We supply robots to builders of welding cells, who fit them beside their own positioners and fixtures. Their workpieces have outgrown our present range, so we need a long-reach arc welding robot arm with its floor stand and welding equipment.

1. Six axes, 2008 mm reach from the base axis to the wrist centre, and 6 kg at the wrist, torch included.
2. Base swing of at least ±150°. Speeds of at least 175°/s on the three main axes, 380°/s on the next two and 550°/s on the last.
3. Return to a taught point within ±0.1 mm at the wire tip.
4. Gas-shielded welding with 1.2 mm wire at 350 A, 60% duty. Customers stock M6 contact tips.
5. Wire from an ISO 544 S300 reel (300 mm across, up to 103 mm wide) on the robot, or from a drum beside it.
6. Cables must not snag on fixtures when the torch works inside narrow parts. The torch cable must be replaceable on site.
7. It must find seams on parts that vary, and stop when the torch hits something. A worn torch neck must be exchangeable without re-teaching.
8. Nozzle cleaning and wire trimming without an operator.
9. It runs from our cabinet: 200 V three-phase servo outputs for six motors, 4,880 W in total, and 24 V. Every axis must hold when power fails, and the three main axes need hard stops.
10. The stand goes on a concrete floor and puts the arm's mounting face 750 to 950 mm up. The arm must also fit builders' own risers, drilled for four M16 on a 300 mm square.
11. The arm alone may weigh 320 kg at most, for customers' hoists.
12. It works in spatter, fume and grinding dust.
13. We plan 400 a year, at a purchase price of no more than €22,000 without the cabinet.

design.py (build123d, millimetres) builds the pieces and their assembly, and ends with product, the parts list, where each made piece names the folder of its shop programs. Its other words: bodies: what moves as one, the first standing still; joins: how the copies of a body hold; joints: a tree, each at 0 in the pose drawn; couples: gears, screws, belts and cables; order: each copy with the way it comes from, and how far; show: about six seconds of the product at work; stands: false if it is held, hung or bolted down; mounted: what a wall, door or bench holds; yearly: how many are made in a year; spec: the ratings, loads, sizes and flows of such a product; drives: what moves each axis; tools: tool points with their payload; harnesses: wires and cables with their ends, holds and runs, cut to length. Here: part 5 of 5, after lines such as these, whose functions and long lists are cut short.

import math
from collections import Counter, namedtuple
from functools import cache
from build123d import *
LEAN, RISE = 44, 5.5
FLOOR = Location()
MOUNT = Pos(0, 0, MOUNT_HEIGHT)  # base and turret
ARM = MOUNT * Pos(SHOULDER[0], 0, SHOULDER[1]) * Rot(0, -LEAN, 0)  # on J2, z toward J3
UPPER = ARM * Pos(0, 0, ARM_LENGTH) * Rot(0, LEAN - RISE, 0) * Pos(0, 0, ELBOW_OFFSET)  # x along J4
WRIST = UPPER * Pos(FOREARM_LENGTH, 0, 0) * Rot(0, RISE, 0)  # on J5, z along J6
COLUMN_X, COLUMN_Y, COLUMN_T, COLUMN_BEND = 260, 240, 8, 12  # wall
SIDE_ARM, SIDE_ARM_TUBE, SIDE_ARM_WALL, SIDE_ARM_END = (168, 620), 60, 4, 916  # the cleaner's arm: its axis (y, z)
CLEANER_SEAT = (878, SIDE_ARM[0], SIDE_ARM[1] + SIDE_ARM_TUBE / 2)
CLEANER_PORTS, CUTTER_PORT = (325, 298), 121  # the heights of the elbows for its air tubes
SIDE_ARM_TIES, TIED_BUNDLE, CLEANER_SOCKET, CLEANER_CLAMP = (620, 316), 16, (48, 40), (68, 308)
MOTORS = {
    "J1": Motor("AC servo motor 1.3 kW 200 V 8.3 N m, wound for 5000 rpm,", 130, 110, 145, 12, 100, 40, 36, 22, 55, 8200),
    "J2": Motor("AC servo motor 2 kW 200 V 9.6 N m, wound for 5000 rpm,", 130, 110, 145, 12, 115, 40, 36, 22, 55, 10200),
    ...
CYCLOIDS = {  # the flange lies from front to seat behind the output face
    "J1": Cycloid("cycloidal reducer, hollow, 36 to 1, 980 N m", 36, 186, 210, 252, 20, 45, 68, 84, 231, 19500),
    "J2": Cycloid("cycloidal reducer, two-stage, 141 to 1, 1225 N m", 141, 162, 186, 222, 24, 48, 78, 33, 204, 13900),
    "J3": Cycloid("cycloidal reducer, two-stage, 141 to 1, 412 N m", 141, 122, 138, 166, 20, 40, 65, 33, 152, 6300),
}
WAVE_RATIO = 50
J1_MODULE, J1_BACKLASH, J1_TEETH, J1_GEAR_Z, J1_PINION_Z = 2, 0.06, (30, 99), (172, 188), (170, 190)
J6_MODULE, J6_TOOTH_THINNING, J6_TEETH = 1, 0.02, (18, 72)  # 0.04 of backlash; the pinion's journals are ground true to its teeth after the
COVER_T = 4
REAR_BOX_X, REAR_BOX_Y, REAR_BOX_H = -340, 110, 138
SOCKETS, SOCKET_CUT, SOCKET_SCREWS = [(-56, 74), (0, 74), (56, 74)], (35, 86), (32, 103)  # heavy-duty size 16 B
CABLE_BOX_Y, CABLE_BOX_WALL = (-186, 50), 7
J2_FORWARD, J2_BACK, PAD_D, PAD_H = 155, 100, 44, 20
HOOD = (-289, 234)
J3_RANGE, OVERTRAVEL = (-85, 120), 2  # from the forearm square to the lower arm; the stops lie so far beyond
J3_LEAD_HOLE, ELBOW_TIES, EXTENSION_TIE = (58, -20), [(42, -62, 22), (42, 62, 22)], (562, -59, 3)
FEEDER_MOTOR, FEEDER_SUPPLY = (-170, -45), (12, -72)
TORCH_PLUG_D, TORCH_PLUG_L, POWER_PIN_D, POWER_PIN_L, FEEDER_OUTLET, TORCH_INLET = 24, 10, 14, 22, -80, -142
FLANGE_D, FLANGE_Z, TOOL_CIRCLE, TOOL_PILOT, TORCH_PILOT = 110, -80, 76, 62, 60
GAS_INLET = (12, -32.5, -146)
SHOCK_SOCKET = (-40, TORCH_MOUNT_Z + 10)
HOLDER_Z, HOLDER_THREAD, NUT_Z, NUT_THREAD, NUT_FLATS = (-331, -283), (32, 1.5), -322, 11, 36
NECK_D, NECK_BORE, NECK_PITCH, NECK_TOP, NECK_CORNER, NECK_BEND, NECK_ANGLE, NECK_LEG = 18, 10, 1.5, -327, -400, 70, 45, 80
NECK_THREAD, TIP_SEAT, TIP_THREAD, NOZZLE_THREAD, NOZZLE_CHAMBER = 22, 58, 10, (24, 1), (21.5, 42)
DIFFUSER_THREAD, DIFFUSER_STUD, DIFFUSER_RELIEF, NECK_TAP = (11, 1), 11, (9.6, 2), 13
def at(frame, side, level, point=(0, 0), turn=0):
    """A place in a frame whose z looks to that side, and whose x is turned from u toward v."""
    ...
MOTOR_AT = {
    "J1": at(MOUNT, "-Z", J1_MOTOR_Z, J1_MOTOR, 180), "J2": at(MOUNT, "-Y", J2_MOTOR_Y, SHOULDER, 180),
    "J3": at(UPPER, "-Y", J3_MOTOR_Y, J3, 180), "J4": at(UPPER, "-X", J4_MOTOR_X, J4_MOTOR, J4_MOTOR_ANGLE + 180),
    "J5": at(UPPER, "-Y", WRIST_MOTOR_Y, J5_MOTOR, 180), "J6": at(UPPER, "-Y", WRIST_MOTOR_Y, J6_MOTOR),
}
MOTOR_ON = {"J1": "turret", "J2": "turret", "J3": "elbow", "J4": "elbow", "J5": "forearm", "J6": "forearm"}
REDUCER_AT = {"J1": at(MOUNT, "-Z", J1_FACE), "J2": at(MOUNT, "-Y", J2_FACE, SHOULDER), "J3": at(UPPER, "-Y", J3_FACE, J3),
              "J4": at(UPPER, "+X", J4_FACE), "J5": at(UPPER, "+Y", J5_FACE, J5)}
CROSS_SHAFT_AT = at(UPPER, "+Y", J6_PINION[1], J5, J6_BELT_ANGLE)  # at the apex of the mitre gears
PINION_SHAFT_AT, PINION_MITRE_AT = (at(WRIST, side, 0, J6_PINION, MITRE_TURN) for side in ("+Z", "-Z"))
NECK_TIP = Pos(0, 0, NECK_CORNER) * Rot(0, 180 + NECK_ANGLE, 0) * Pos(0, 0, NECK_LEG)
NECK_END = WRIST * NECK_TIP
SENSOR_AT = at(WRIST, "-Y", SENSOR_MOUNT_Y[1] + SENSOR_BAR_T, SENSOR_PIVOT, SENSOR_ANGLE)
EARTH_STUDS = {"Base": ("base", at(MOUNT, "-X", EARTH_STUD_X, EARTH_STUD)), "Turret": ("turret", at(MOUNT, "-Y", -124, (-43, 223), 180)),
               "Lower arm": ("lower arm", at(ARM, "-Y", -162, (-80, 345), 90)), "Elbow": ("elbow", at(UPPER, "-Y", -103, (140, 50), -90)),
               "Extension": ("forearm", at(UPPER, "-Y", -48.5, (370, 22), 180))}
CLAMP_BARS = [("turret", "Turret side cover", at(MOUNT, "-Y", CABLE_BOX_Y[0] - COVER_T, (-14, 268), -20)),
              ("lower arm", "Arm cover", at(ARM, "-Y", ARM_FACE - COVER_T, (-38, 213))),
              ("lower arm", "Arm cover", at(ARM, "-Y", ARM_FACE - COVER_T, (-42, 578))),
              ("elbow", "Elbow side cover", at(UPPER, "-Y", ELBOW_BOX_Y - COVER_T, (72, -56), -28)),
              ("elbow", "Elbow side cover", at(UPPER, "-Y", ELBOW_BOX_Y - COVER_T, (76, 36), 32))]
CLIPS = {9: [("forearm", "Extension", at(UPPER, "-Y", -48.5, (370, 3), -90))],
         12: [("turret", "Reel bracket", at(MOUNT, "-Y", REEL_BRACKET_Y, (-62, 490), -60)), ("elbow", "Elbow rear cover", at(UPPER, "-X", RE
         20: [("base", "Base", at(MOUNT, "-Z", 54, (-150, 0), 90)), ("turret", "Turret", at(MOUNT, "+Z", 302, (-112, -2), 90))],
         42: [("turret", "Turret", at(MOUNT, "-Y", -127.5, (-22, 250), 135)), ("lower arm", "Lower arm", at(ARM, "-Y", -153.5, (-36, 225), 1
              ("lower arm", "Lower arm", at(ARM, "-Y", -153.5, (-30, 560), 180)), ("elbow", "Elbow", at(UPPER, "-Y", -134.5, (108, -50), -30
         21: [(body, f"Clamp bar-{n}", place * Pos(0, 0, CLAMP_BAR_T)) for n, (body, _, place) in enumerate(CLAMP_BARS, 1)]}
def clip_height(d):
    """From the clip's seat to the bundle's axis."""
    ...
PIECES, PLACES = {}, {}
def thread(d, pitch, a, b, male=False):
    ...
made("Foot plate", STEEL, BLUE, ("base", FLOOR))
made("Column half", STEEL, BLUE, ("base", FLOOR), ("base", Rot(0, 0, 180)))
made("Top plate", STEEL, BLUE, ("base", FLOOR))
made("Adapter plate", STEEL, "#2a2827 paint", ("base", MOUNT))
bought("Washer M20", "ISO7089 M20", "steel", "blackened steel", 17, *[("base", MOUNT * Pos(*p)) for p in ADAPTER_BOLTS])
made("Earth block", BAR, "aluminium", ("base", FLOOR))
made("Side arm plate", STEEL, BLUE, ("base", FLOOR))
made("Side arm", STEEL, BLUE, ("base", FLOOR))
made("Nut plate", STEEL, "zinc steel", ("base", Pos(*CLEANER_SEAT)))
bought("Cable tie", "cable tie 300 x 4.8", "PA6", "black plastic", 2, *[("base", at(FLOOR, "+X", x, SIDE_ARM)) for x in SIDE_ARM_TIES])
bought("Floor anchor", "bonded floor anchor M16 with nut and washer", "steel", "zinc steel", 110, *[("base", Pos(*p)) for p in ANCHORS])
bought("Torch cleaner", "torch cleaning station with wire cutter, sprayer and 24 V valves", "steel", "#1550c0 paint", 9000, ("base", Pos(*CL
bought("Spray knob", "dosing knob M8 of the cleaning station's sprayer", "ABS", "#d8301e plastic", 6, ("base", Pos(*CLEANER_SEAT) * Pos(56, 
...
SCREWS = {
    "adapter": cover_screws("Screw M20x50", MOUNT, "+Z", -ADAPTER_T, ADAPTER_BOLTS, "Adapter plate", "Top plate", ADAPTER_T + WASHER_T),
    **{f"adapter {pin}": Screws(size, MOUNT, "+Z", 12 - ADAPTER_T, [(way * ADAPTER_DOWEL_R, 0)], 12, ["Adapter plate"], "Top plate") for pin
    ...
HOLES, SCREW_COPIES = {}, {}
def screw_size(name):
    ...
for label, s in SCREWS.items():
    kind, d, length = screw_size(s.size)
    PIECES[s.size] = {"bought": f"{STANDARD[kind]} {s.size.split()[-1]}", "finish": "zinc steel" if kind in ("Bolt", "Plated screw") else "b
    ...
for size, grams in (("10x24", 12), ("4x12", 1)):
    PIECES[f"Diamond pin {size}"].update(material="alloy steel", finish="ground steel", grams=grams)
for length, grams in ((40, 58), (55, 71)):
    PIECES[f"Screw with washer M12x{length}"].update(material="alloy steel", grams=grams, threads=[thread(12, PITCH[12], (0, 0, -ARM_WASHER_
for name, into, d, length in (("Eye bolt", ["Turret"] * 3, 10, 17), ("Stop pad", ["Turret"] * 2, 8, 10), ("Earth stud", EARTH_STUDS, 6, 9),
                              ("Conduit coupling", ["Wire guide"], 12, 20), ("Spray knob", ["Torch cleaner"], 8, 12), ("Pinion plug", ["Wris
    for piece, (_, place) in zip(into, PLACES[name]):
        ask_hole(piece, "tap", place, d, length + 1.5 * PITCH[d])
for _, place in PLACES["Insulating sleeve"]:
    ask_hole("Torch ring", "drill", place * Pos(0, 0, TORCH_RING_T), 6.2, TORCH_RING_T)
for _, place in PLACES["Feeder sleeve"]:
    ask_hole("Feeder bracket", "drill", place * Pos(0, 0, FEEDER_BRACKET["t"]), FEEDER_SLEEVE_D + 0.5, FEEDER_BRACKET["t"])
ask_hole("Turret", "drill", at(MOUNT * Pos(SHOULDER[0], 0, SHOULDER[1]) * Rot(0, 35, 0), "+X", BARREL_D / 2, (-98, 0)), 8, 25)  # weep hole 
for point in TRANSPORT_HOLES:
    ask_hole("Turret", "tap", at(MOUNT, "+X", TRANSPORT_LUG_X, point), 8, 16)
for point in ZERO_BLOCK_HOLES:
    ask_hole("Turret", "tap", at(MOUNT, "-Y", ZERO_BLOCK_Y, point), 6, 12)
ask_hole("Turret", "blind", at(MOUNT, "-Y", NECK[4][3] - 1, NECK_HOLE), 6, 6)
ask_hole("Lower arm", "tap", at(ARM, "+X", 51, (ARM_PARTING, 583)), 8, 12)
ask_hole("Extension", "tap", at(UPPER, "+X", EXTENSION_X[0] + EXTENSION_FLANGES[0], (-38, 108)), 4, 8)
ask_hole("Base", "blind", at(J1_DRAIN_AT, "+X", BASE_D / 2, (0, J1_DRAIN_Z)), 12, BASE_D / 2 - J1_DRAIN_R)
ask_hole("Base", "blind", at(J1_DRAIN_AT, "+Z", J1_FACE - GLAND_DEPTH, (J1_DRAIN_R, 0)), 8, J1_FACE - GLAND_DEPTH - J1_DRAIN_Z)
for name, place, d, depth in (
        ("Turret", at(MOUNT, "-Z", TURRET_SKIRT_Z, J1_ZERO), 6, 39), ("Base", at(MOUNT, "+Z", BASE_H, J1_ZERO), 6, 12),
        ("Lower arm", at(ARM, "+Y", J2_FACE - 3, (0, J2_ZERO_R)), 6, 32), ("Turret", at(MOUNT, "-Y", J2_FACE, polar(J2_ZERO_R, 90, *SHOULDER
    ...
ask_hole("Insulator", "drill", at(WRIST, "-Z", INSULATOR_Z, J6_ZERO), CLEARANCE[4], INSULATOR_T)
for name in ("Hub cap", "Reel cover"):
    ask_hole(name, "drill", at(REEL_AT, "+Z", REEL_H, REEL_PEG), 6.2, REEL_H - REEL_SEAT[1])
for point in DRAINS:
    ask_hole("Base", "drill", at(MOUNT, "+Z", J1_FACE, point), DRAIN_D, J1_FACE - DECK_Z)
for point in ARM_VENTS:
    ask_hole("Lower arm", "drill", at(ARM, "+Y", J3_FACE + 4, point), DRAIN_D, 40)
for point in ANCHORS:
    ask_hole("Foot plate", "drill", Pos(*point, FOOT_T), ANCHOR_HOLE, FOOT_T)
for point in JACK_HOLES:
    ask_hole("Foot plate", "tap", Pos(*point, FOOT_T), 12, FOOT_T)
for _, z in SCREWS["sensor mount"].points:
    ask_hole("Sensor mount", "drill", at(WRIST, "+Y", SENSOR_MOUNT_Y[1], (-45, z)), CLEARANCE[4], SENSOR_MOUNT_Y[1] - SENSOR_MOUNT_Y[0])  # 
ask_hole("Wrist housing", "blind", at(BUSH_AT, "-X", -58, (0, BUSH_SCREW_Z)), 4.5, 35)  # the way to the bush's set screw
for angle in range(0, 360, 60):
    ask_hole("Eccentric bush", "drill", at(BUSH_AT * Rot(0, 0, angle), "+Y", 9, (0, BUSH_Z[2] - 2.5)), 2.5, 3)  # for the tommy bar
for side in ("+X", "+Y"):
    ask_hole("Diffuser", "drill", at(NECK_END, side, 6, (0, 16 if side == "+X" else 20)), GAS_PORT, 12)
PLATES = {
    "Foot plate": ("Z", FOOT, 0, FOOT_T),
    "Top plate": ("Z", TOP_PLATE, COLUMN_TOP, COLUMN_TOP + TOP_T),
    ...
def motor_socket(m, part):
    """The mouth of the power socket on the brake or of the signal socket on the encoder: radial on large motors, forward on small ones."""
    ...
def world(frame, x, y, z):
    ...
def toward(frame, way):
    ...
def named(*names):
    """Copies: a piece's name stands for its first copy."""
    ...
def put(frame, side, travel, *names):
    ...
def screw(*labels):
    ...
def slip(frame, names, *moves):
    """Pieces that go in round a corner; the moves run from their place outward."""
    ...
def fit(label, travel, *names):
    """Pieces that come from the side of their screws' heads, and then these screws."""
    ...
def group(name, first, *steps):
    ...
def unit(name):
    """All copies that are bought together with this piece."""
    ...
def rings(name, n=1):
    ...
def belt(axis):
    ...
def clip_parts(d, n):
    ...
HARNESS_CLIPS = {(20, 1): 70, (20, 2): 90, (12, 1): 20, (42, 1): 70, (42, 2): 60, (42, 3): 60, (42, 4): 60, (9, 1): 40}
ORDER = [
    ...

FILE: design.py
    group("forearm", ["Forearm"], *fit("J5 housing", 50, *unit("J5 reducer housing")), put(UPPER, "+Y", 20, "J5 seal"), *fit("J5 pulley", 30),
          *fit("J5 output", 30, "@wrist housing"), put(WRIST, "+Y", 100, "@cross shaft"), put(WRIST, "-Y", 30, *rings("Small bearing", 3)),
          put(CROSS_SHAFT_AT, "+X", 10, "Key-2"), put(WRIST, "-Y", 25, "J6 pulley"), *screw("J6 pulley"),
          slip(WRIST, ["Mitre gear-2"], (0, 40, 0)), put(WRIST, "-Z", 100, "@pinion shaft"), *screw("keeper"), put(WRIST, "+Z", 40, "Mitre ring"),
          put(WRIST, "+Z", 40, *rings("Small bearing", 2)), put(WRIST, "-Z", 45, "J6 seal"), *fit("retainer", 50, "@spindle"), put(WRIST, "-X", 55, *SCREW_COPIES["eccentric bush"]),
          put(WRIST, "+Z", 30, "Mitre shim"), put(WRIST, "+Z", 20, "Pinion plug"), *screw("pinion mitre"), put(WRIST, "+Z", 140, "Wrist grommet"), *fit("wrist cover", 20),
          *fit("J5 plate", 170, "@J5 motor"), *fit("J6 plate", 170, "@J6 motor"), belt("J5"), belt("J6"), *fit("belt cover", 30)),

    # The arm is built on a stand that leaves its base open below and behind, and is set on the pedestal when it is wired and shut.
    group("arm", ["Turret"], put(MOUNT, "-Z", 90, "Tube seal"), *fit("J1 case", 90, "@J1 reducer"),
          *fit("J1 output", 110, "@base"), *fit("cable tube", 240), *screw("J1 grease", "J2 grease"), put(MOUNT, "-Y", 80, "Earth stud-2"), *fit("process socket", 30),
          put(MOUNT, "+Z", 30, *unit("Eye bolt")), put(MOUNT, "+X", 30, "Stop pad-1"), put(MOUNT, "+Z", 30, "Stop pad-2"),
          put(MOUNT, "+Z", 30, "J1 motor O-ring"), *fit("J1 motor", 260, "@J1 motor"),
          *fit("J2 case", 100, "@J2 reducer"), put(MOUNT, "+Y", 30, "Input seal-1"), *fit("J2 motor", 100, "@J2 motor"), *fit("reel bracket", 30, "@reel case"),
          *fit("J2 output", 40, "@lower arm"), *screw("J2 drain", "J3 grease"),
          put(UPPER, "+Y", 50, "@elbow"), *screw("J3 output"),
          *fit("extension low", 30), slip(UPPER, SCREW_COPIES["extension high"], (50, 0, 0), (0, 0, 150)), *screw("forearm dowels"), put(UPPER, "-Y", 40, "Earth stud-5"),
          *fit("forearm low", 30, "@forearm"), *screw("forearm high"),
          *[fit(f"clip {d} {n}", travel, *clip_parts(d, n))[0] for (d, n), travel in HARNESS_CLIPS.items()],  # the clips come on the harness
          *[fit(f"clip {d} {n}", travel, *SCREW_COPIES[f"clip {d} {n}"])[0] for (d, n), travel in HARNESS_CLIPS.items()],
          put(MOUNT, "+Y", 20, "Grommet-1"), *fit("connector plate", 30, "@connector plate"), *fit("base floor", 30),
          *fit("hatch", 20), *fit("extension cover", 20), *fit("elbow rear", 30), put(UPPER, "-X", 20, "Grommet-2"), *fit("clip 12 2", 20, *clip_parts(12, 2)),
          *fit("elbow side", 20), *fit("arm cover", 20), *fit("turret side", 60), *fit("turret top", 20)),
    put(MOUNT, "+Z", 50, "@arm"), slip(MOUNT, SCREW_COPIES["base"][:2], (0, 0, 52), (0, -300, 0)), slip(MOUNT, SCREW_COPIES["base"][2:], (0, 0, 52), (0, 300, 0)),

    *[step for n in range(1, len(CLAMP_BARS) + 1) for label in ("clamp bar", "clip 21") for step in fit(f"{label} {n}", 20)], *fit("process plug", 30),
    *fit("feeder bracket", 20), put(UPPER, "+Z", 20, "Feeder insulator"), put(UPPER, "+Z", 30, *unit("Wire feeder")), put(UPPER, "-Z", 15, *unit("Feeder sleeve")),
    *fit("feeder", 10, *unit("Washer M10")), *screw("feeder motor"),

    group("torch mount", ["Torch ring"], *screw("torch arm dowels"), put(WRIST, "-Z", 20, "Torch arm"), *screw("torch arm", "torch dowel", "collision sensor dowel", "collision sensor diamond pin"),
          put(WRIST, "-Z", 15, *unit("Insulating sleeve"))),
    put(WRIST, "-Z", 20, "Insulator"), put(WRIST, "-Z", 20, "@torch mount"), *fit("tool", 10, *unit("Washer M4")),
    put(WRIST, "+X", 20, "Collision sensor"), *screw("collision sensor", "pull feeder dowels"), *fit("pull feeder", 30, *unit("Pull feeder")), *screw("pull feeder block"),
    # The plugs come on the torch cable: from the open forearm, one is fed back through J4 and the other down through the wrist.
    slip(UPPER, ["Torch plug-1"], (24, 0, 0), (0, 4.5, 0), (800, 0, 0)), put(WRIST, "+Z", 160, "Torch plug-2"), *screw("torch plug 1", "torch plug 2"), put(UPPER, "-X", 12, "Torch grommet"),
    group("neck", ["Torch neck"], put(WRIST, "+Z", 20, "Neck plug"), *screw("neck dowel"),
          *[{"put": named(name), "along": "Torch neck-1"} for name in ("Neck bush", "Neck nut", "Neck sleeve")], put(NECK_END, "+Z", 90, "Nozzle insulator"),
          put(NECK_END, "+Z", 20, "Diffuser"), {"put": named("Wire liner"), "in_place": "threaded"}, put(WRIST, "+Z", 15, "Liner nipple"),
          put(NECK_END, "+Z", 15, "Contact tip"), put(NECK_END, "+Z", 100, "Spatter guard"), put(NECK_END, "+Z", 120, "Nozzle")),
    put(WRIST, "-Z", 30, "Neck O-ring"), put(WRIST, "-Z", 70, "@neck"), *fit("sensor mount", 20),
    group("seam sensor", ["Seam sensor"], *screw("seam sensor guard"), *fit("seam sensor", 20)), put(WRIST, "+Y", 20, "@seam sensor"), *screw("sensor bar"),
]

# ================================================================ wiring
# The arm's supplies come from the controller's cabinet through the three sockets on the base; its stop circuit cuts drives and brakes.
#   200 V, three phases and earth, from one servo drive each: J1 12.5 A, J2 15.5 A, J3 6.6 A, J4 2.8 A, J5 1.1 A, J6 0.9 A (power socket)
#   24 V, 4 A, from one relay each to the six brakes: 0.9 A on J1 to J3, 0.3 A on J4 to J6 (power socket)
#   5 V, 1 A, from a converter on the cabinet's 24 V, and a serial pair to each encoder (encoder socket); 3.6 V from the battery in the base keeps their turn counts
#   24 V, 6 A, from the welding interface to both feed motors, gas valve, collision sensor and seam sensor; 5 V to the feeder's encoder (process socket)
#   24 V, 1 A, from the controller's inputs and outputs to the torch cleaner's valves and switches (its own cable)
#   welding current, 350 A at 60% duty, gas and wire come to the feeder from outside, and go on in the torch cable
#   earth, 4 mm2, from the power socket's leading PE terminal to a stud in the base, on from link to link, and to each motor's frame
# The fuses of all rails are in the cabinet. Outside the castings the motor wires lie in glass-silicone sleeves, which end in the plugs' glands.
# Through J1 the wires and cables, all of torsion grade, lie loose and greased in a wide braid, so that each can take its own line.
MOTOR_LEADS = {"J1": (2.5, 12.5), "J2": (4, 15.5), "J3": (1, 6.6), "J4": (0.5, 2.8), "J5": (0.34, 1.1), "J6": (0.34, 0.9)}  # mm2, amps
ENCODER_CORES = [("5V", "red", 0.15), ("0V", "black", 0.15), ("BAT+", "orange", 0.01), ("BAT-", "brown", 0.01), ("SD+", "blue", 0.02), ("SD-", "white", 0.02),
                 ("SCREEN", "grey", 0)]  # the screen has a contact of its own in every plug, and is earthed at the drive
ENCODER_CABLE = ("7x0.14 screened robot cable, three twisted pairs and their drain wire", 4.2)
LARGE_PLUGS, SMALL_PLUGS = ("M23 6", "M17 8"), ("Micro-Fit 2x3", "Nano-Fit 2x4")
LARGE_PINS, SMALL_PINS = (1, 2, 6, 3, 4, 5), (1, 2, 3, 4, 5, 6)  # U, V, W, earth and the brake's two; place 3 of an M23 power insert is its leading earth contact
TORCH_POWER = [("24V", "red", 1), ("0V", "black", 1), ("PULL+", "brown", 1.5), ("PULL-", "blue", 1.5)]
FEEDER_POWER = [("PUSH+", "orange", 3), ("PUSH-", "violet", 3), ("VALVE", "pink", 0.3)]
CAN_CORES = [("CAN H", "white", 0.05), ("CAN L", "grey", 0.05), ("SCREEN", "black", 0)]
SHOCK_CORES = [("SHOCK A", "yellow", 0.02), ("SHOCK B", "green", 0.02)]
SENSE_CORES = [*SHOCK_CORES, ("ARC SENSE", "white", 0.01), ("FEED 5V", "red", 0.05), ("FEED 0V", "black", 0.05), ("FEED A", "blue", 0.01), ("FEED B", "grey", 0.01)]
PROCESS_CORES, TORCH_SIGNALS = TORCH_POWER + FEEDER_POWER + CAN_CORES + SENSE_CORES, CAN_CORES + SHOCK_CORES
CLEANER_CORES = [("24V", "white", 1), ("0V", "brown", 1), ("REAM", "green", 0.2), ("SPRAY", "yellow", 0.2), ("CUT", "grey", 0.2), ("CLAMP OPEN", "pink", 0.02),
                 ("REAMER DOWN", "blue", 0.02)]


def end(on, by, place, **more):
    return {"on": named(on)[0], "by": by, "at": world(place, 0, 0, 0), "out": toward(place, "+Z"), "row": toward(place, "+Y"), **more}


def hold(frame, point, way, **how):
    return {"at": world(frame, *point), "along": toward(frame, way), **how}


def tie(piece, point, off):
    return hold(UPPER, Vector(point) + Vector(0, off), "+X", tie=f"{piece}-1")


def clips(d):
    return {f"clip {d}-{n}": hold(place, (0, 0, clip_height(d)), "+Y", by=clip_parts(d, n)[-1]) for n, (_, _, place) in enumerate(CLIPS[d], 1)}


def run(frame, *via, **how):
    return {"via": [world(frame, *v) if isinstance(v, tuple) else v for v in via], **how}


def cable(kind, d, start, stop, cores=(), first_pin=1, net=""):
    listed = [[net + name, str(first_pin + k), str(k + 1), colour, amps] for k, (name, colour, amps) in enumerate(cores)]
    return {"kind": kind, "d": d, "from": start, "to": stop, **({"cores": listed} if cores else {})}


def process_cable(kind, d, cores, start="process", stop="outlet", ways=PROCESS_CORES):
    """A cable that takes some of the ways between two plugs, pin to pin."""
    pins = [str(ways.index(core) + 1) for core in cores]
    return {"kind": kind, "d": d, "from": start, "to": stop, "cores": [[net, pin, pin, colour, amps] for pin, (net, colour, amps) in zip(pins, cores)]}


def motor_ends(axis, *plugs, **more):
    return {f"{axis} {lead}": end(f"{axis} motor {part}", plug, MOTOR_AT[axis] * motor_socket(MOTORS[axis], part), keyed="axis label and lead length", fitted_in_place=True, **more)
            for lead, part, plug in zip(("power", "encoder"), ("brake", "encoder"), plugs)}


def wrist_plugs(side, mate):
    """One half of the four plug pairs behind the extension's cover."""
    return {name: {"by": plug, "body": "forearm", "at": world(UPPER, 482, -48, z), "out": toward(UPPER, side), "row": toward(UPPER, "+Y"), "mates": f"{mate}.{name}",
                   "keyed": "axis label", "fitted_in_place": True}
            for name, plug, z in zip(("J5 power", "J5 encoder", "J6 power", "J6 encoder"), SMALL_PLUGS * 2, (-15, -5, 11, 21))}


def tails(fork, **lengths):
    return [run(FLOOR, fork, length, f"{axis} {lead}", **({"cover": "sleeve"} if axis in CYCLOIDS and lead == "power" else {}))
            for axis, pair in lengths.items() for lead, length in zip(("power", "encoder"), pair)]


def motor_wires(axis, start, first_pin=1):
    size, amps = MOTOR_LEADS[axis]
    brake = 0.9 if size > 0.5 else 0.3
    leads = [("U", size, "red", amps), ("V", size, "white", amps), ("W", size, "black", amps), ("PE", size, "green-yellow", 0),
             ("BRAKE+", 0.34, "brown", brake), ("BRAKE-", 0.34, "blue", brake)]
    pins = LARGE_PINS if axis in CYCLOIDS else SMALL_PINS
    return [[f"{axis} {net}", f"{start}.{first_pin + k}", f"{axis} power.{pins[k]}", f"{mm2} mm2 {colour} PTFE", a] for k, (net, mm2, colour, a) in enumerate(leads)]


ARM_HARNESS = {
    "name": "Arm harness", "after": "Clip 9-1",
    "ends": {**{name: end("Connector plate", f"heavy-duty {ways}", at(MOUNT, "+X", REAR_BOX_X - COVER_T + 14, point), drawn=socket, amps=amps, fitted_in_place=True, keyed="coding pins")
                for (name, (socket, ways, amps)), point in zip(BASE_SOCKETS.items(), SOCKETS)},
             **{f"earth {n}": end(f"Earth stud-{n}", "ring M6", at(place, "+X", 0, (0, 6)), after=f"Clip {clip}")
                for n, ((_, place), clip) in enumerate(zip(EARTH_STUDS.values(), ("20-1", "42-1", "42-2", "42-4", "9-1")), 1)},
             "battery": end("Battery", "JST PHD 2x6", PLACES["Battery"][0][1] * Pos(0, 0, 24)),
             "outlet": end("Turret", "heavy-duty 17", at(MOUNT, "+Y", CABLE_BOX_Y[0] + 14, HOOD), drawn="Process socket-1", amps=10, fitted_in_place=True),
             **motor_ends("J1", *LARGE_PLUGS), **motor_ends("J2", *LARGE_PLUGS), **motor_ends("J3", *LARGE_PLUGS, after="Clip 12-2"),
             **motor_ends("J4", *SMALL_PLUGS), **wrist_plugs("-X", "Wrist leads")},
    "holds": {**clips(9), **clips(12), **clips(20), **clips(42), "base fork": hold(MOUNT, (-205, 0, 41.5), "+X"), "turret fork": hold(MOUNT, (-140, -2, 315), "-X"),
              "shoulder fork": hold(MOUNT, (-192, 70, 326), "+Y"), "J1 fork": hold(MOUNT, (-226, 112, 330), (-4, 2, 1)), "J2 fork": hold(MOUNT, (-30, 190, 507), (4, -1, 2)),
              "box fork": hold(MOUNT, (-140, -136, 228), (4, -2, -1)), "arm fork": hold(ARM, (-32, -177.5, 440), "+Z"), "side fork": hold(UPPER, (118, -135, 0), (0, 3, 2)),
              "elbow fork": hold(UPPER, (-2, 0, 58), "+Y"), "J3 fork": hold(UPPER, (-175, 140, -165), "-Z"), "extension fork": hold(UPPER, (315, -42, 1), (3, -1, 0)),
              "elbow tie 1": tie("Elbow", ELBOW_TIES[0], 6.6), "elbow tie 2": tie("Elbow", ELBOW_TIES[1], -3)},
    "runs": [
        run(MOUNT, "base fork", 130, (-235, 12, 58), (-222, 15, 88), "earth 1"),
        run(MOUNT, "battery", 130, (-280, 0, 100), "signal"), run(MOUNT, "power", 190, (-270, -70, 40), "base fork"), run(MOUNT, "signal", 175, (-275, 0, 25), "base fork"),
        run(MOUNT, "process", 190, (-270, 70, 40), "base fork"),
        run(MOUNT, "base fork", 56, "clip 20-1", 510, (-60, 0, 26), (0, 0, 85), (2, 0, 240), (-35, 0, 305), "clip 20-2", 28, "turret fork", cover="braid"),
        run(MOUNT, "turret fork", 280, (-220, -30, 280), (-285, -110, 236), "outlet", cover="braid"),
        run(MOUNT, "turret fork", 110, (-186, 25, 323), "shoulder fork", 60, "J1 fork", cover="sleeve"), *tails("J1 fork", J1=(95, 155)),
        run(MOUNT, "shoulder fork", 325, (-200, 160, 350), (-150, 185, 435), "clip 12-1", 37, "J2 fork", cover="sleeve 11"), *tails("J2 fork", J2=(92, 112)),
        run(MOUNT, "turret fork", 218, (-185, -45, 290), (-175, -105, 248), "box fork", 128, (-80, -151, 215), "clip 42-1", cover="braid"), run(MOUNT, "box fork", 92, "earth 2"),
        run(MOUNT, "clip 42-1", 598, (37, -153, 314), (92, -178, 374), (130, -190, 447), (130, -190, 520), (92, -182, 588), "clip 42-2", cover="sleeve 40"),
        run(ARM, "clip 42-2", 215.5, "arm fork", 120.5, "clip 42-3", cover="braid"), run(ARM, "arm fork", 175, (-55, -174, 470), (-80, -170, 430), "earth 3"),
        run(UPPER, "clip 42-3", 420, (25, -175, -309), (10, -172, -240), (28, -166, -169), (74, -160, -108), "clip 42-4", cover="sleeve 40"),
        run(UPPER, "clip 42-4", 62, "side fork", 128, (98, -80, 20), "elbow tie 1", cover="braid"), run(UPPER, "side fork", 60, "earth 4"),
        run(UPPER, "elbow tie 1", 96, (5, -42, 42), "elbow fork", 96, (5, 42, 42), "elbow tie 2", cover="braid"),
        run(UPPER, "elbow fork", 255, (-8, 48, 20), (-42, 58, -20), (-72, 63, -42), "clip 12-2", 175, (-75, 105, -125), (-140, 130, -128), "J3 fork", cover="sleeve 11"),
        *tails("J3 fork", J3=(85, 105)),
        *[run(UPPER, "elbow tie 2", length, (70, 58, 0), (66, 58, -45), f"J4 {lead}") for lead, length in (("power", 125), ("encoder", 130))],
        run(UPPER, "elbow tie 1", 441, (-5, -52, 18), (-24, -34, 5), (10, -13, -4), (205, -13, 0), (285, -32, 0), "extension fork", cover="sleeve"),
        run(UPPER, "extension fork", 57, "clip 9-1", cover="braid"), run(UPPER, "extension fork", 56, "earth 5"),
        *tails("clip 9-1", J5=(110, 108), J6=(108, 110))],

    "wires": [["PE", "power.PE", "earth 1.1", "4 mm2 green-yellow"],
              *[["PE", f"earth {n}.1", f"earth {n + 1}.1", f"{mm2} mm2 green-yellow PTFE"] for n, mm2 in enumerate((2.5, 1.5, 1.5, 1.5), 1)],  # in lugs for two wires
              *[w for n, a in enumerate(MOTORS) for w in motor_wires(a, "power", 6 * n + 1)],
              *[[f"{a} {net}", f"battery.{2 * n + k + 1}", f"signal.{len(ENCODER_CORES) * n + k + 3}", f"AWG26 {colour}", amps]
                for n, a in enumerate(MOTORS) for k, (net, colour, amps) in enumerate(ENCODER_CORES[2:4])],
              *[[net, f"process.{k}", f"outlet.{k}", f"0.5 mm2 {colour} PTFE", amps] for k, (net, colour, amps) in enumerate(TORCH_POWER + FEEDER_POWER, 1)]],
    "cables": [*[cable(*ENCODER_CABLE, "signal", f"{a} encoder", ENCODER_CORES, len(ENCODER_CORES) * n + 1, f"{a} ") for n, a in enumerate(MOTORS)],
               process_cable("3x0.25 screened robot cable, a twisted pair and its drain wire", 4.2, CAN_CORES), process_cable("7x0.14 screened robot cable", 4.2, SENSE_CORES)],
}
WRIST_LEADS = {  # the leads that the two wrist motors come with
    "name": "Wrist leads", "after": "Clip 9-1",
    "ends": {**{f"motor_{name}": e for a in ("J5", "J6") for name, e in motor_ends(a, "lead", "lead").items()}, **wrist_plugs("+X", "Arm harness")},
    "holds": {"fork": hold(UPPER, (698, -54, 58), "+Z"), "tie": tie("Extension", EXTENSION_TIE, 4.5)},
    "runs": [*tails("tie", J5=(80, 75), J6=(78, 80)), run(UPPER, "tie", 160, (635, -50, 18), "fork", cover="braid"), *tails("fork", motor_J5=(46, 53), motor_J6=(75, 66))],
    "wires": [w for a in ("J5", "J6") for w in motor_wires(a, f"motor_{a} power")],
    "cables": [cable(*ENCODER_CABLE, f"motor_{a} encoder", f"{a} encoder", ENCODER_CORES, 1, f"{a} ") for a in ("J5", "J6")],
}
PROCESS_CABLE = {
    "name": "Process cable",
    "ends": {"hood": end("Process socket", "heavy-duty 17", at(PLACES["Process plug"][0][1], "+X", 62, (0, 27)), drawn="Process plug-1", amps=10),
             "feeder": end("Wire feeder", "M17 17", at(UPPER, "+Z", 44, (-112, 16)))},
    "holds": clips(21),
    "runs": [run(MOUNT, "hood", 262, (-170, -222, 232), (-115, -232, 210), (-55, -228, 207), "clip 21-1",
                 560, (49, -235, 360), (100, -250, 443), (115, -250, 522), (80, -235, 589), "clip 21-2", 366, "clip 21-3", cover="sleeve 20"),
             run(ARM, "clip 21-3", 373, (-63, -235, 699), (-34, -240, 780), (29, -235, 812), (111, -220, 824), "clip 21-4", cover="sleeve 20"),
             run(UPPER, "clip 21-4", 96, "clip 21-5", 410, (-10, -200, 128), (-70, -110, 165), (-105, -10, 150), "feeder", cover="sleeve 20")],
    "cables": [cable("17x0.5 screened robot cable, twisted pairs", 10, "hood", "feeder", PROCESS_CORES)],
}
TORCH_CABLE = {  # thin ropes, cables and hoses lie loose in its sleeve, so that each twists and bends by itself
    "name": "Torch cable", "after": "Torch plug-2",
    "ends": {name: end(feeder, "M23 14", place * Pos(0, 0, TORCH_PLUG_L), drawn=plug, amps=70, mm2=10)
             for name, feeder, plug, (_, place) in zip(("feeder", "torch"), ("Wire feeder", "Pull feeder"), unit("Torch plug"), PLACES["Torch plug"])},
    "runs": [run(UPPER, "feeder", 1368, (110, 4, 0), (400, 4, -5), (640, 0, 0), (790, 10, 24), (880, 30, 75), (960, 34, 94), (1028, 13, 48), (1038, 0, -40), "torch", cover="grey sleeve 23")],
    "wires": [["WELD", f"feeder.{pin}", f"torch.{pin}", "10 mm2 black silicone", 54] for pin in range(10, 15)],
    "cables": [cable("4x0.25 robot cable", 4.8, "feeder", "torch", TORCH_POWER),
               process_cable("5x0.14 screened robot cable, two twisted pairs and their drain wire", 4.7, TORCH_SIGNALS, "feeder", "torch", TORCH_POWER + TORCH_SIGNALS),
               cable("PU hose 6x4", 6, "feeder", "torch"), cable("PTFE hose 7x2, the wire's conduit", 7, "feeder", "torch")],
}
SENSOR_CABLE = {
    "name": "Sensor cable",
    "ends": {"torch": end("Pull feeder", "M12 5", at(WRIST, "+Y", 20, (0, -170))), "sensor": end("Seam sensor", "M12 5", at(SENSOR_AT, "+Y", 78, (150, -22)))},
    "runs": [run(WRIST, "torch", 300, (40, 90, -178), (95, 72, -215), "sensor", cover="grey sleeve 28")],
    "cables": [cable("5x0.25 screened robot cable, twisted pairs", 5, "torch", "sensor", [CAN_CORES[2], *TORCH_POWER[:2], *CAN_CORES[:2]])],  # pins to CiA 303
}
SHOCK_LEAD = {
    "name": "Collision sensor lead",
    "ends": {"torch": end("Pull feeder", "M8 4", at(WRIST, "+Y", 16, (-10, -245))), "sensor": end("Collision sensor", "M8 4", at(WRIST, "+Y", 29, SHOCK_SOCKET))},
    "runs": [run(WRIST, "torch", 115, (-25, 82, -214), "sensor")],
    "cables": [cable("2x0.25 robot cable", 3.5, "torch", "sensor", SHOCK_CORES)],  # a normally closed contact, on pins 1 and 2 to IEC 60947-5-2
}
WIRE_CONDUIT = {
    "name": "Wire conduit",
    "ends": {"feeder": end("Wire feeder", "fitting", at(UPPER, "-X", -256)),
             "drum": {"by": "open", "body": "elbow", "at": world(UPPER, -560, 0, -150), "out": toward(UPPER, (1, 0, 1))}},
    "runs": [run(UPPER, "feeder", 350, (-381, 0, -25), (-470, 0, -72), "drum", cover="sleeve 25")],
    "cables": [cable("PE hose 12x7", 12, "feeder", "drum")],
}
WELDING_SUPPLY = {
    "name": "Welding supply",
    "ends": {"feeder": end("Wire feeder", "fitting", at(UPPER, "-X", -244, FEEDER_SUPPLY)),
             "source": {"by": "open", "body": "elbow", "at": world(UPPER, -598, 60, -504), "out": toward(UPPER, (5, 0, 4))}},
    "runs": [run(UPPER, "feeder", 600, (-290, 40, -125), (-312, 60, -215), (-375, 60, -327), (-495, 60, -421), "source", cover="grey sleeve 32")],
    "cables": [cable("welding cable and gas hose in one jacket", 22, "feeder", "source")],
}
CLEANER_HOSE = {  # with the control cable; both go on to the cabinet
    "name": "Cleaner hose",
    "ends": {"cleaner": end("Torch cleaner", "fitting", at(Pos(*CLEANER_SEAT), "-Y", -32, (-21, 72))),
             "valves": end("Torch cleaner", "M12 8", at(Pos(*CLEANER_SEAT), "-X", -48, CLEANER_SOCKET)),
             **{name: {"by": "open", "at": [COLUMN_X + x, COLUMN_Y + 5, 215], "out": toward(FLOOR, (0, -2, 3))} for name, x in (("air", 16), ("cabinet", 28))}},
    "holds": {**{f"tie {n}": hold(FLOOR, (x, SIDE_ARM[0], SIDE_ARM[1] - (SIDE_ARM_TUBE + TIED_BUNDLE) / 2), "-X", by=f"Cable tie-{n}") for n, x in enumerate(SIDE_ARM_TIES, 1)},
              "fork": hold(FLOOR, (760, SIDE_ARM[0] + 10, 578), "-X"), "foot": hold(FLOOR, (282, 200, 290), (0, 1, -2))},
    "runs": [run(FLOOR, "cleaner", 400, (852, 105, 690), (850, 115, 605), (880, 135, 530), (885, 185, 545), (830, 190, 578), "fork"),
             run(FLOOR, "valves", 270, (755, 222, 670), (790, 222, 620), (810, 205, 585), "fork"),
             run(FLOOR, "fork", 141, "tie 1", 305, "tie 2", 328, (278, 160, 530), (280, 165, 400), "foot"), run(FLOOR, "foot", 90, "air"),
             run(FLOOR, "foot", 90, "cabinet")],
    "cables": [cable("PU hose 10x7", 10, "cleaner", "air"), cable("8x0.25 grey control cable", 6, "valves", "cabinet", CLEANER_CORES, net="CLEANER ")],
}
CLAMP_TUBE = {
    "name": "Clamp air tube",
    "ends": {"valve": end("Torch cleaner", "fitting", at(Pos(*CLEANER_SEAT), "+X", 17.5, (-35.5, CLEANER_PORTS[0]))),
             "clamp": end("Cleaner cylinders", "fitting", at(Pos(*CLEANER_SEAT), "-X", CLEANER_CLAMP[0] - 21, (-13, 320)))},
    "runs": [run(Pos(*CLEANER_SEAT), "valve", 48, "clamp")],
    "cables": [cable("black PU hose 4x2.5", 4, "valve", "clamp")],
}
CUTTER_TUBE = {
    "name": "Cutter air tube",
    "ends": {"valve": end("Torch cleaner", "fitting", at(Pos(*CLEANER_SEAT), "+X", 17.5, (-35.5, CLEANER_PORTS[1]))),
             "cutter": end("Torch cleaner", "fitting", at(Pos(*CLEANER_SEAT), "-X", 151.5, (20, CUTTER_PORT)))},
    "runs": [run(Pos(*CLEANER_SEAT), "valve", 285, (67, -45, 293), (96, -30, 255), (104, -10, 189), (112, 8, 136), "cutter")],
    "cables": [cable("black PU hose 6x4", 6, "valve", "cutter")],
}
PURGE_TUBE = {
    "name": "Torch gas tube",
    "ends": {"coupling": end("Gas coupling", "fitting", WRIST * Pos(*GAS_INLET)), "block": end("Pull feeder", "fitting", at(WRIST, "+Z", -264, (32, -31)))},
    "runs": [run(WRIST, "block", 175, (34, -31, -190), (38, -28, -135), "coupling")],
    "cables": [cable("pink PU hose 4x2.5", 4, "coupling", "block")],
}
PULL_MOTOR_LEAD = {
    "name": "Pull motor lead",
    "ends": {"motor": end("Pull motor", "lead", at(WRIST, "-Y", -2, (43, -208))), "block": end("Pull feeder", "mould", at(WRIST, "+X", 46, (-3, -257)))},
    "runs": [run(WRIST, "motor", 85, (60, -22, -225), "block")],
    "cables": [cable("2x0.25 pink robot cable", 3.5, "motor", "block", TORCH_POWER[2:])],
}
HARNESSES = [ARM_HARNESS, WRIST_LEADS, PROCESS_CABLE, TORCH_CABLE, SENSOR_CABLE, SHOCK_LEAD, WIRE_CONDUIT, WELDING_SUPPLY, CLEANER_HOSE,
             CLAMP_TUBE, CUTTER_TUBE, PURGE_TUBE, PULL_MOTOR_LEAD]

# ================================================================ product
for name, drillings in HOLES.items():
    thickness = PLATES[name][3] - PLATES[name][2] if name in PLATES else math.inf
    tapped = [thread(h.d, PITCH[h.d], h.place.position, world(h.place, 0, 0, -min(h.depth, thickness))) for h in drillings if h.kind == "tap"]
    if tapped:
        PIECES[name]["threads"] = tapped
PIECES["Torch neck"]["threads"] = [thread(NECK_D, NECK_PITCH, NECK_TIP.position, world(NECK_TIP, 0, 0, -NECK_THREAD), True),
                                   thread(*DIFFUSER_THREAD, NECK_TIP.position, world(NECK_TIP, 0, 0, -NECK_TAP))]
PIECES["Neck holder"]["threads"].append(thread(*HOLDER_THREAD, (0, 0, HOLDER_Z[0]), (0, 0, NUT_Z + 1), True))
for name, d, pitch, a, b in (("Neck nut", *HOLDER_THREAD, NUT_Z, NUT_Z - NUT_THREAD), ("Nozzle insulator", NECK_D, NECK_PITCH, -20, 0),
                             ("Diffuser", 6, 1, TIP_SEAT, TIP_SEAT - TIP_THREAD), ("Nozzle", *NOZZLE_THREAD, -10, 3)):
    PIECES[name].setdefault("threads", []).append(thread(d, pitch, (0, 0, a), (0, 0, b)))

PIECES["Nozzle insulator"]["threads"].append(thread(*NOZZLE_THREAD, (0, 0, 0), (0, 0, -11), True))
PIECES["Diffuser"]["threads"].append(thread(*DIFFUSER_THREAD, (0, 0, -DIFFUSER_STUD), (0, 0, -DIFFUSER_RELIEF[1]), True))

BODIES = {"base": []}
for name, places in PLACES.items():
    for number, (body, _) in enumerate(places, 1):
        BODIES.setdefault(body, []).append(f"{name}-{number}")


def hinge(name, on, moves, frame, side="+Z", span=None):
    return {"name": name, "type": "hinge", "on": on, "moves": moves, "at": world(frame, 0, 0, 0), "axis": toward(frame, side), **({"range": span} if span else {})}


def couple(follows, drive, between, **how):
    return {"follows": follows, "drive": drive, "between": named(*between), **how}


def drive(axis, rated, peak, speed, **more):
    return {"joint": axis, "by": named(f"{axis} motor stator", f"{axis} motor rotor"), "rated": rated, "peak": peak, "speed": speed, "brake": True, **more}


product = {
    "name": "Six-axis arc welding robot, 2008 mm reach",
    "yearly": 400,
    "pieces": PIECES,
    "bodies": BODIES,
    "joins": [[*named(a, b), how] for how, pairs in {
        "weld": [("Column half-1", "Column half-2"), *[(f"Column half-{n}", p) for n in (1, 2) for p in ("Foot plate", "Top plate")], ("Side arm", "Side arm plate")],  # MAG fillets
        "tie": [(band, "Side arm") for band in unit("Cable tie")],
        "glue": [(pad, "J1 stop block") for pad in unit("J1 stop pad")],
        "crimp": [("Liner nipple", "Wire liner")],
        "solder": [("Neck plug", "Torch neck")],  # silver-brazed by torch, before the neck is plated
        "press": [("Tube seal", "Turret"), ("Input seal-1", "Turret"), ("Input seal-2", "Elbow"), ("J4 seal", "J4 seal ring"), ("J5 seal", "Forearm"), ("J6 seal", "Wrist housing"),
                  ("Sun bearing inner ring", "J1 reducer input gear"), ("Grommet-1", "Turret"), ("Grommet-2", "Elbow rear cover"),
                  *zip(rings("Small bearing", 1), ["Eccentric bush", "Pinion shaft"]), *zip(rings("Small bearing", 3), ["J5 pulley", "Cross shaft"]),
                  ("Mitre bearing outer ring", "Wrist housing"), ("Mitre bearing inner ring", "Mitre gear-1"), ("Seal sleeve", "Wrist housing"),
                  ("Flange seal", "Bearing retainer"), ("Shaft liner", "Hollow shaft"), ("J3 stop pin", "Lower arm"),
                  *[(dowel, s.into) for label, s in SCREWS.items() if screw_size(s.size)[0] in DOWEL_KINDS for dowel in SCREW_COPIES[label]],
                  ("Torch grommet", "Elbow rear cover"), ("Wrist grommet", "Ring gear"), ("Wrist grommet", "Tool flange"), ("Neck sleeve", "Torch neck")],
    }.items() for a, b in pairs],
    "joints": [
        hinge("J1", "base", "turret", MOUNT, "+Z", [-170, 170]),
        hinge("J2", "turret", "lower arm", ARM, "-Y", [-J2_FORWARD - LEAN, J2_BACK - LEAN]),
        hinge("J3", "lower arm", "elbow", REDUCER_AT["J3"], "+Z", [limit + LEAN - RISE for limit in J3_RANGE]),
        hinge("J4", "elbow", "forearm", REDUCER_AT["J4"], "+Z", [-155, 155]),
        hinge("J5", "forearm", "wrist", REDUCER_AT["J5"], "-Z", [-45 + RISE, 225 + RISE]),
        hinge("J6", "wrist", "flange", WRIST, "+Z", [-205, 205]),
        hinge("J1 sun", "turret", "J1 sun", MOUNT),
        hinge("J4 input", "elbow", "J4 input", REDUCER_AT["J4"], "-Z"),
        hinge("J5 input", "forearm", "J5 input", REDUCER_AT["J5"], "-Z"),
        hinge("pinion shaft", "wrist", "pinion shaft", PINION_SHAFT_AT),
        hinge("cross shaft", "wrist", "cross shaft", CROSS_SHAFT_AT, "-Z"),
        *[hinge(f"{a} rotor", MOTOR_ON[a], f"{a} rotor", MOTOR_AT[a]) for a in MOTORS],
    ],
    "couples": [
        couple("J1 sun", "J1", ["J1 reducer input gear", "J1 reducer carrier"], ratio=-CYCLOIDS["J1"].ratio, unit=True),
        couple("J1 rotor", "J1 sun", ["J1 pinion", "Centre gear"], ratio=J1_TEETH[1] / J1_TEETH[0]),
        couple("J2 rotor", "J2", ["J2 reducer input gear", "J2 reducer carrier"], ratio=CYCLOIDS["J2"].ratio, unit=True),
        couple("J3 rotor", "J3", ["J3 reducer input gear", "J3 reducer carrier"], ratio=-CYCLOIDS["J3"].ratio, unit=True),
        couple("J4 input", "J4", ["J4 reducer input", "J4 reducer output"], ratio=WAVE_RATIO, unit=True),
        couple("J4 rotor", "J4 input", ["J4 motor pulley", "J4 pulley"], belt="J4 belt-1"),
        couple("J5 input", "J5", ["J5 reducer input", "J5 reducer output"], ratio=-WAVE_RATIO, unit=True),
        couple("J5 rotor", "J5 input", ["J5 motor pulley", "J5 pulley"], belt="J5 belt-1"),
        couple("pinion shaft", "J6", ["Pinion shaft", "Ring gear"], ratio=-J6_TEETH[1] / J6_TEETH[0]),
        couple("cross shaft", "pinion shaft", ["Mitre gear-1", "Mitre gear-2"], ratio=-1),
        couple("J6 rotor", "cross shaft", ["J6 motor pulley", "J6 pulley"], belt="J6 belt-1"),  # this motor also turns 1.4 degrees for each degree of J5
    ],
    # Motor torque x ratio x efficiency, and no more than the reducer bears. The large J4 gear's own drag, 1.2 N m at its input, is taken off first.
    "drives": [drive("J1", 790, 2000, 195), drive("J2", 1080, 2800, 200), drive("J3", 360, 1000, 200),
               drive("J4", 35, 100, 430), drive("J5", 16.6, 36, 430), drive("J6", 9.5, 14, 600, **{"with": "J5"})],
    "tools": [{"on": "Tool flange-1", "at": world(WRIST, 0, 0, FLANGE_Z), "payload_kg": 6}],  # the torch is part of the 6 kg
    "harnesses": HARNESSES,
    "order": ORDER,
    "show": [{"move": {"J1": -55, "J2": -60, "J3": 35, "J4": 25, "J5": 45, "J6": -100}, "seconds": 2},
             {"move": {"J1": -20, "J2": -72, "J3": 48, "J4": -25, "J5": 55, "J6": 110}, "seconds": 3, "steady": True},
             {"move": {"J1": 0, "J2": 0, "J3": 0, "J4": 0, "J5": 0, "J6": 0}, "seconds": 2}],
    "stands": False,
    "mounted": ["Foot plate-1", *unit("Floor anchor")],
    "spec": {"grams": 278000 + 305000 + 15000, "volts": 200, "watts": 4880,
             "flows": [{"of": "argon", "bar": 0.3, "in": world(WRIST, 3.4, 0, NECK_TOP - 4), "out": world(NECK_END, 5.5, 0, 94)}]},
}
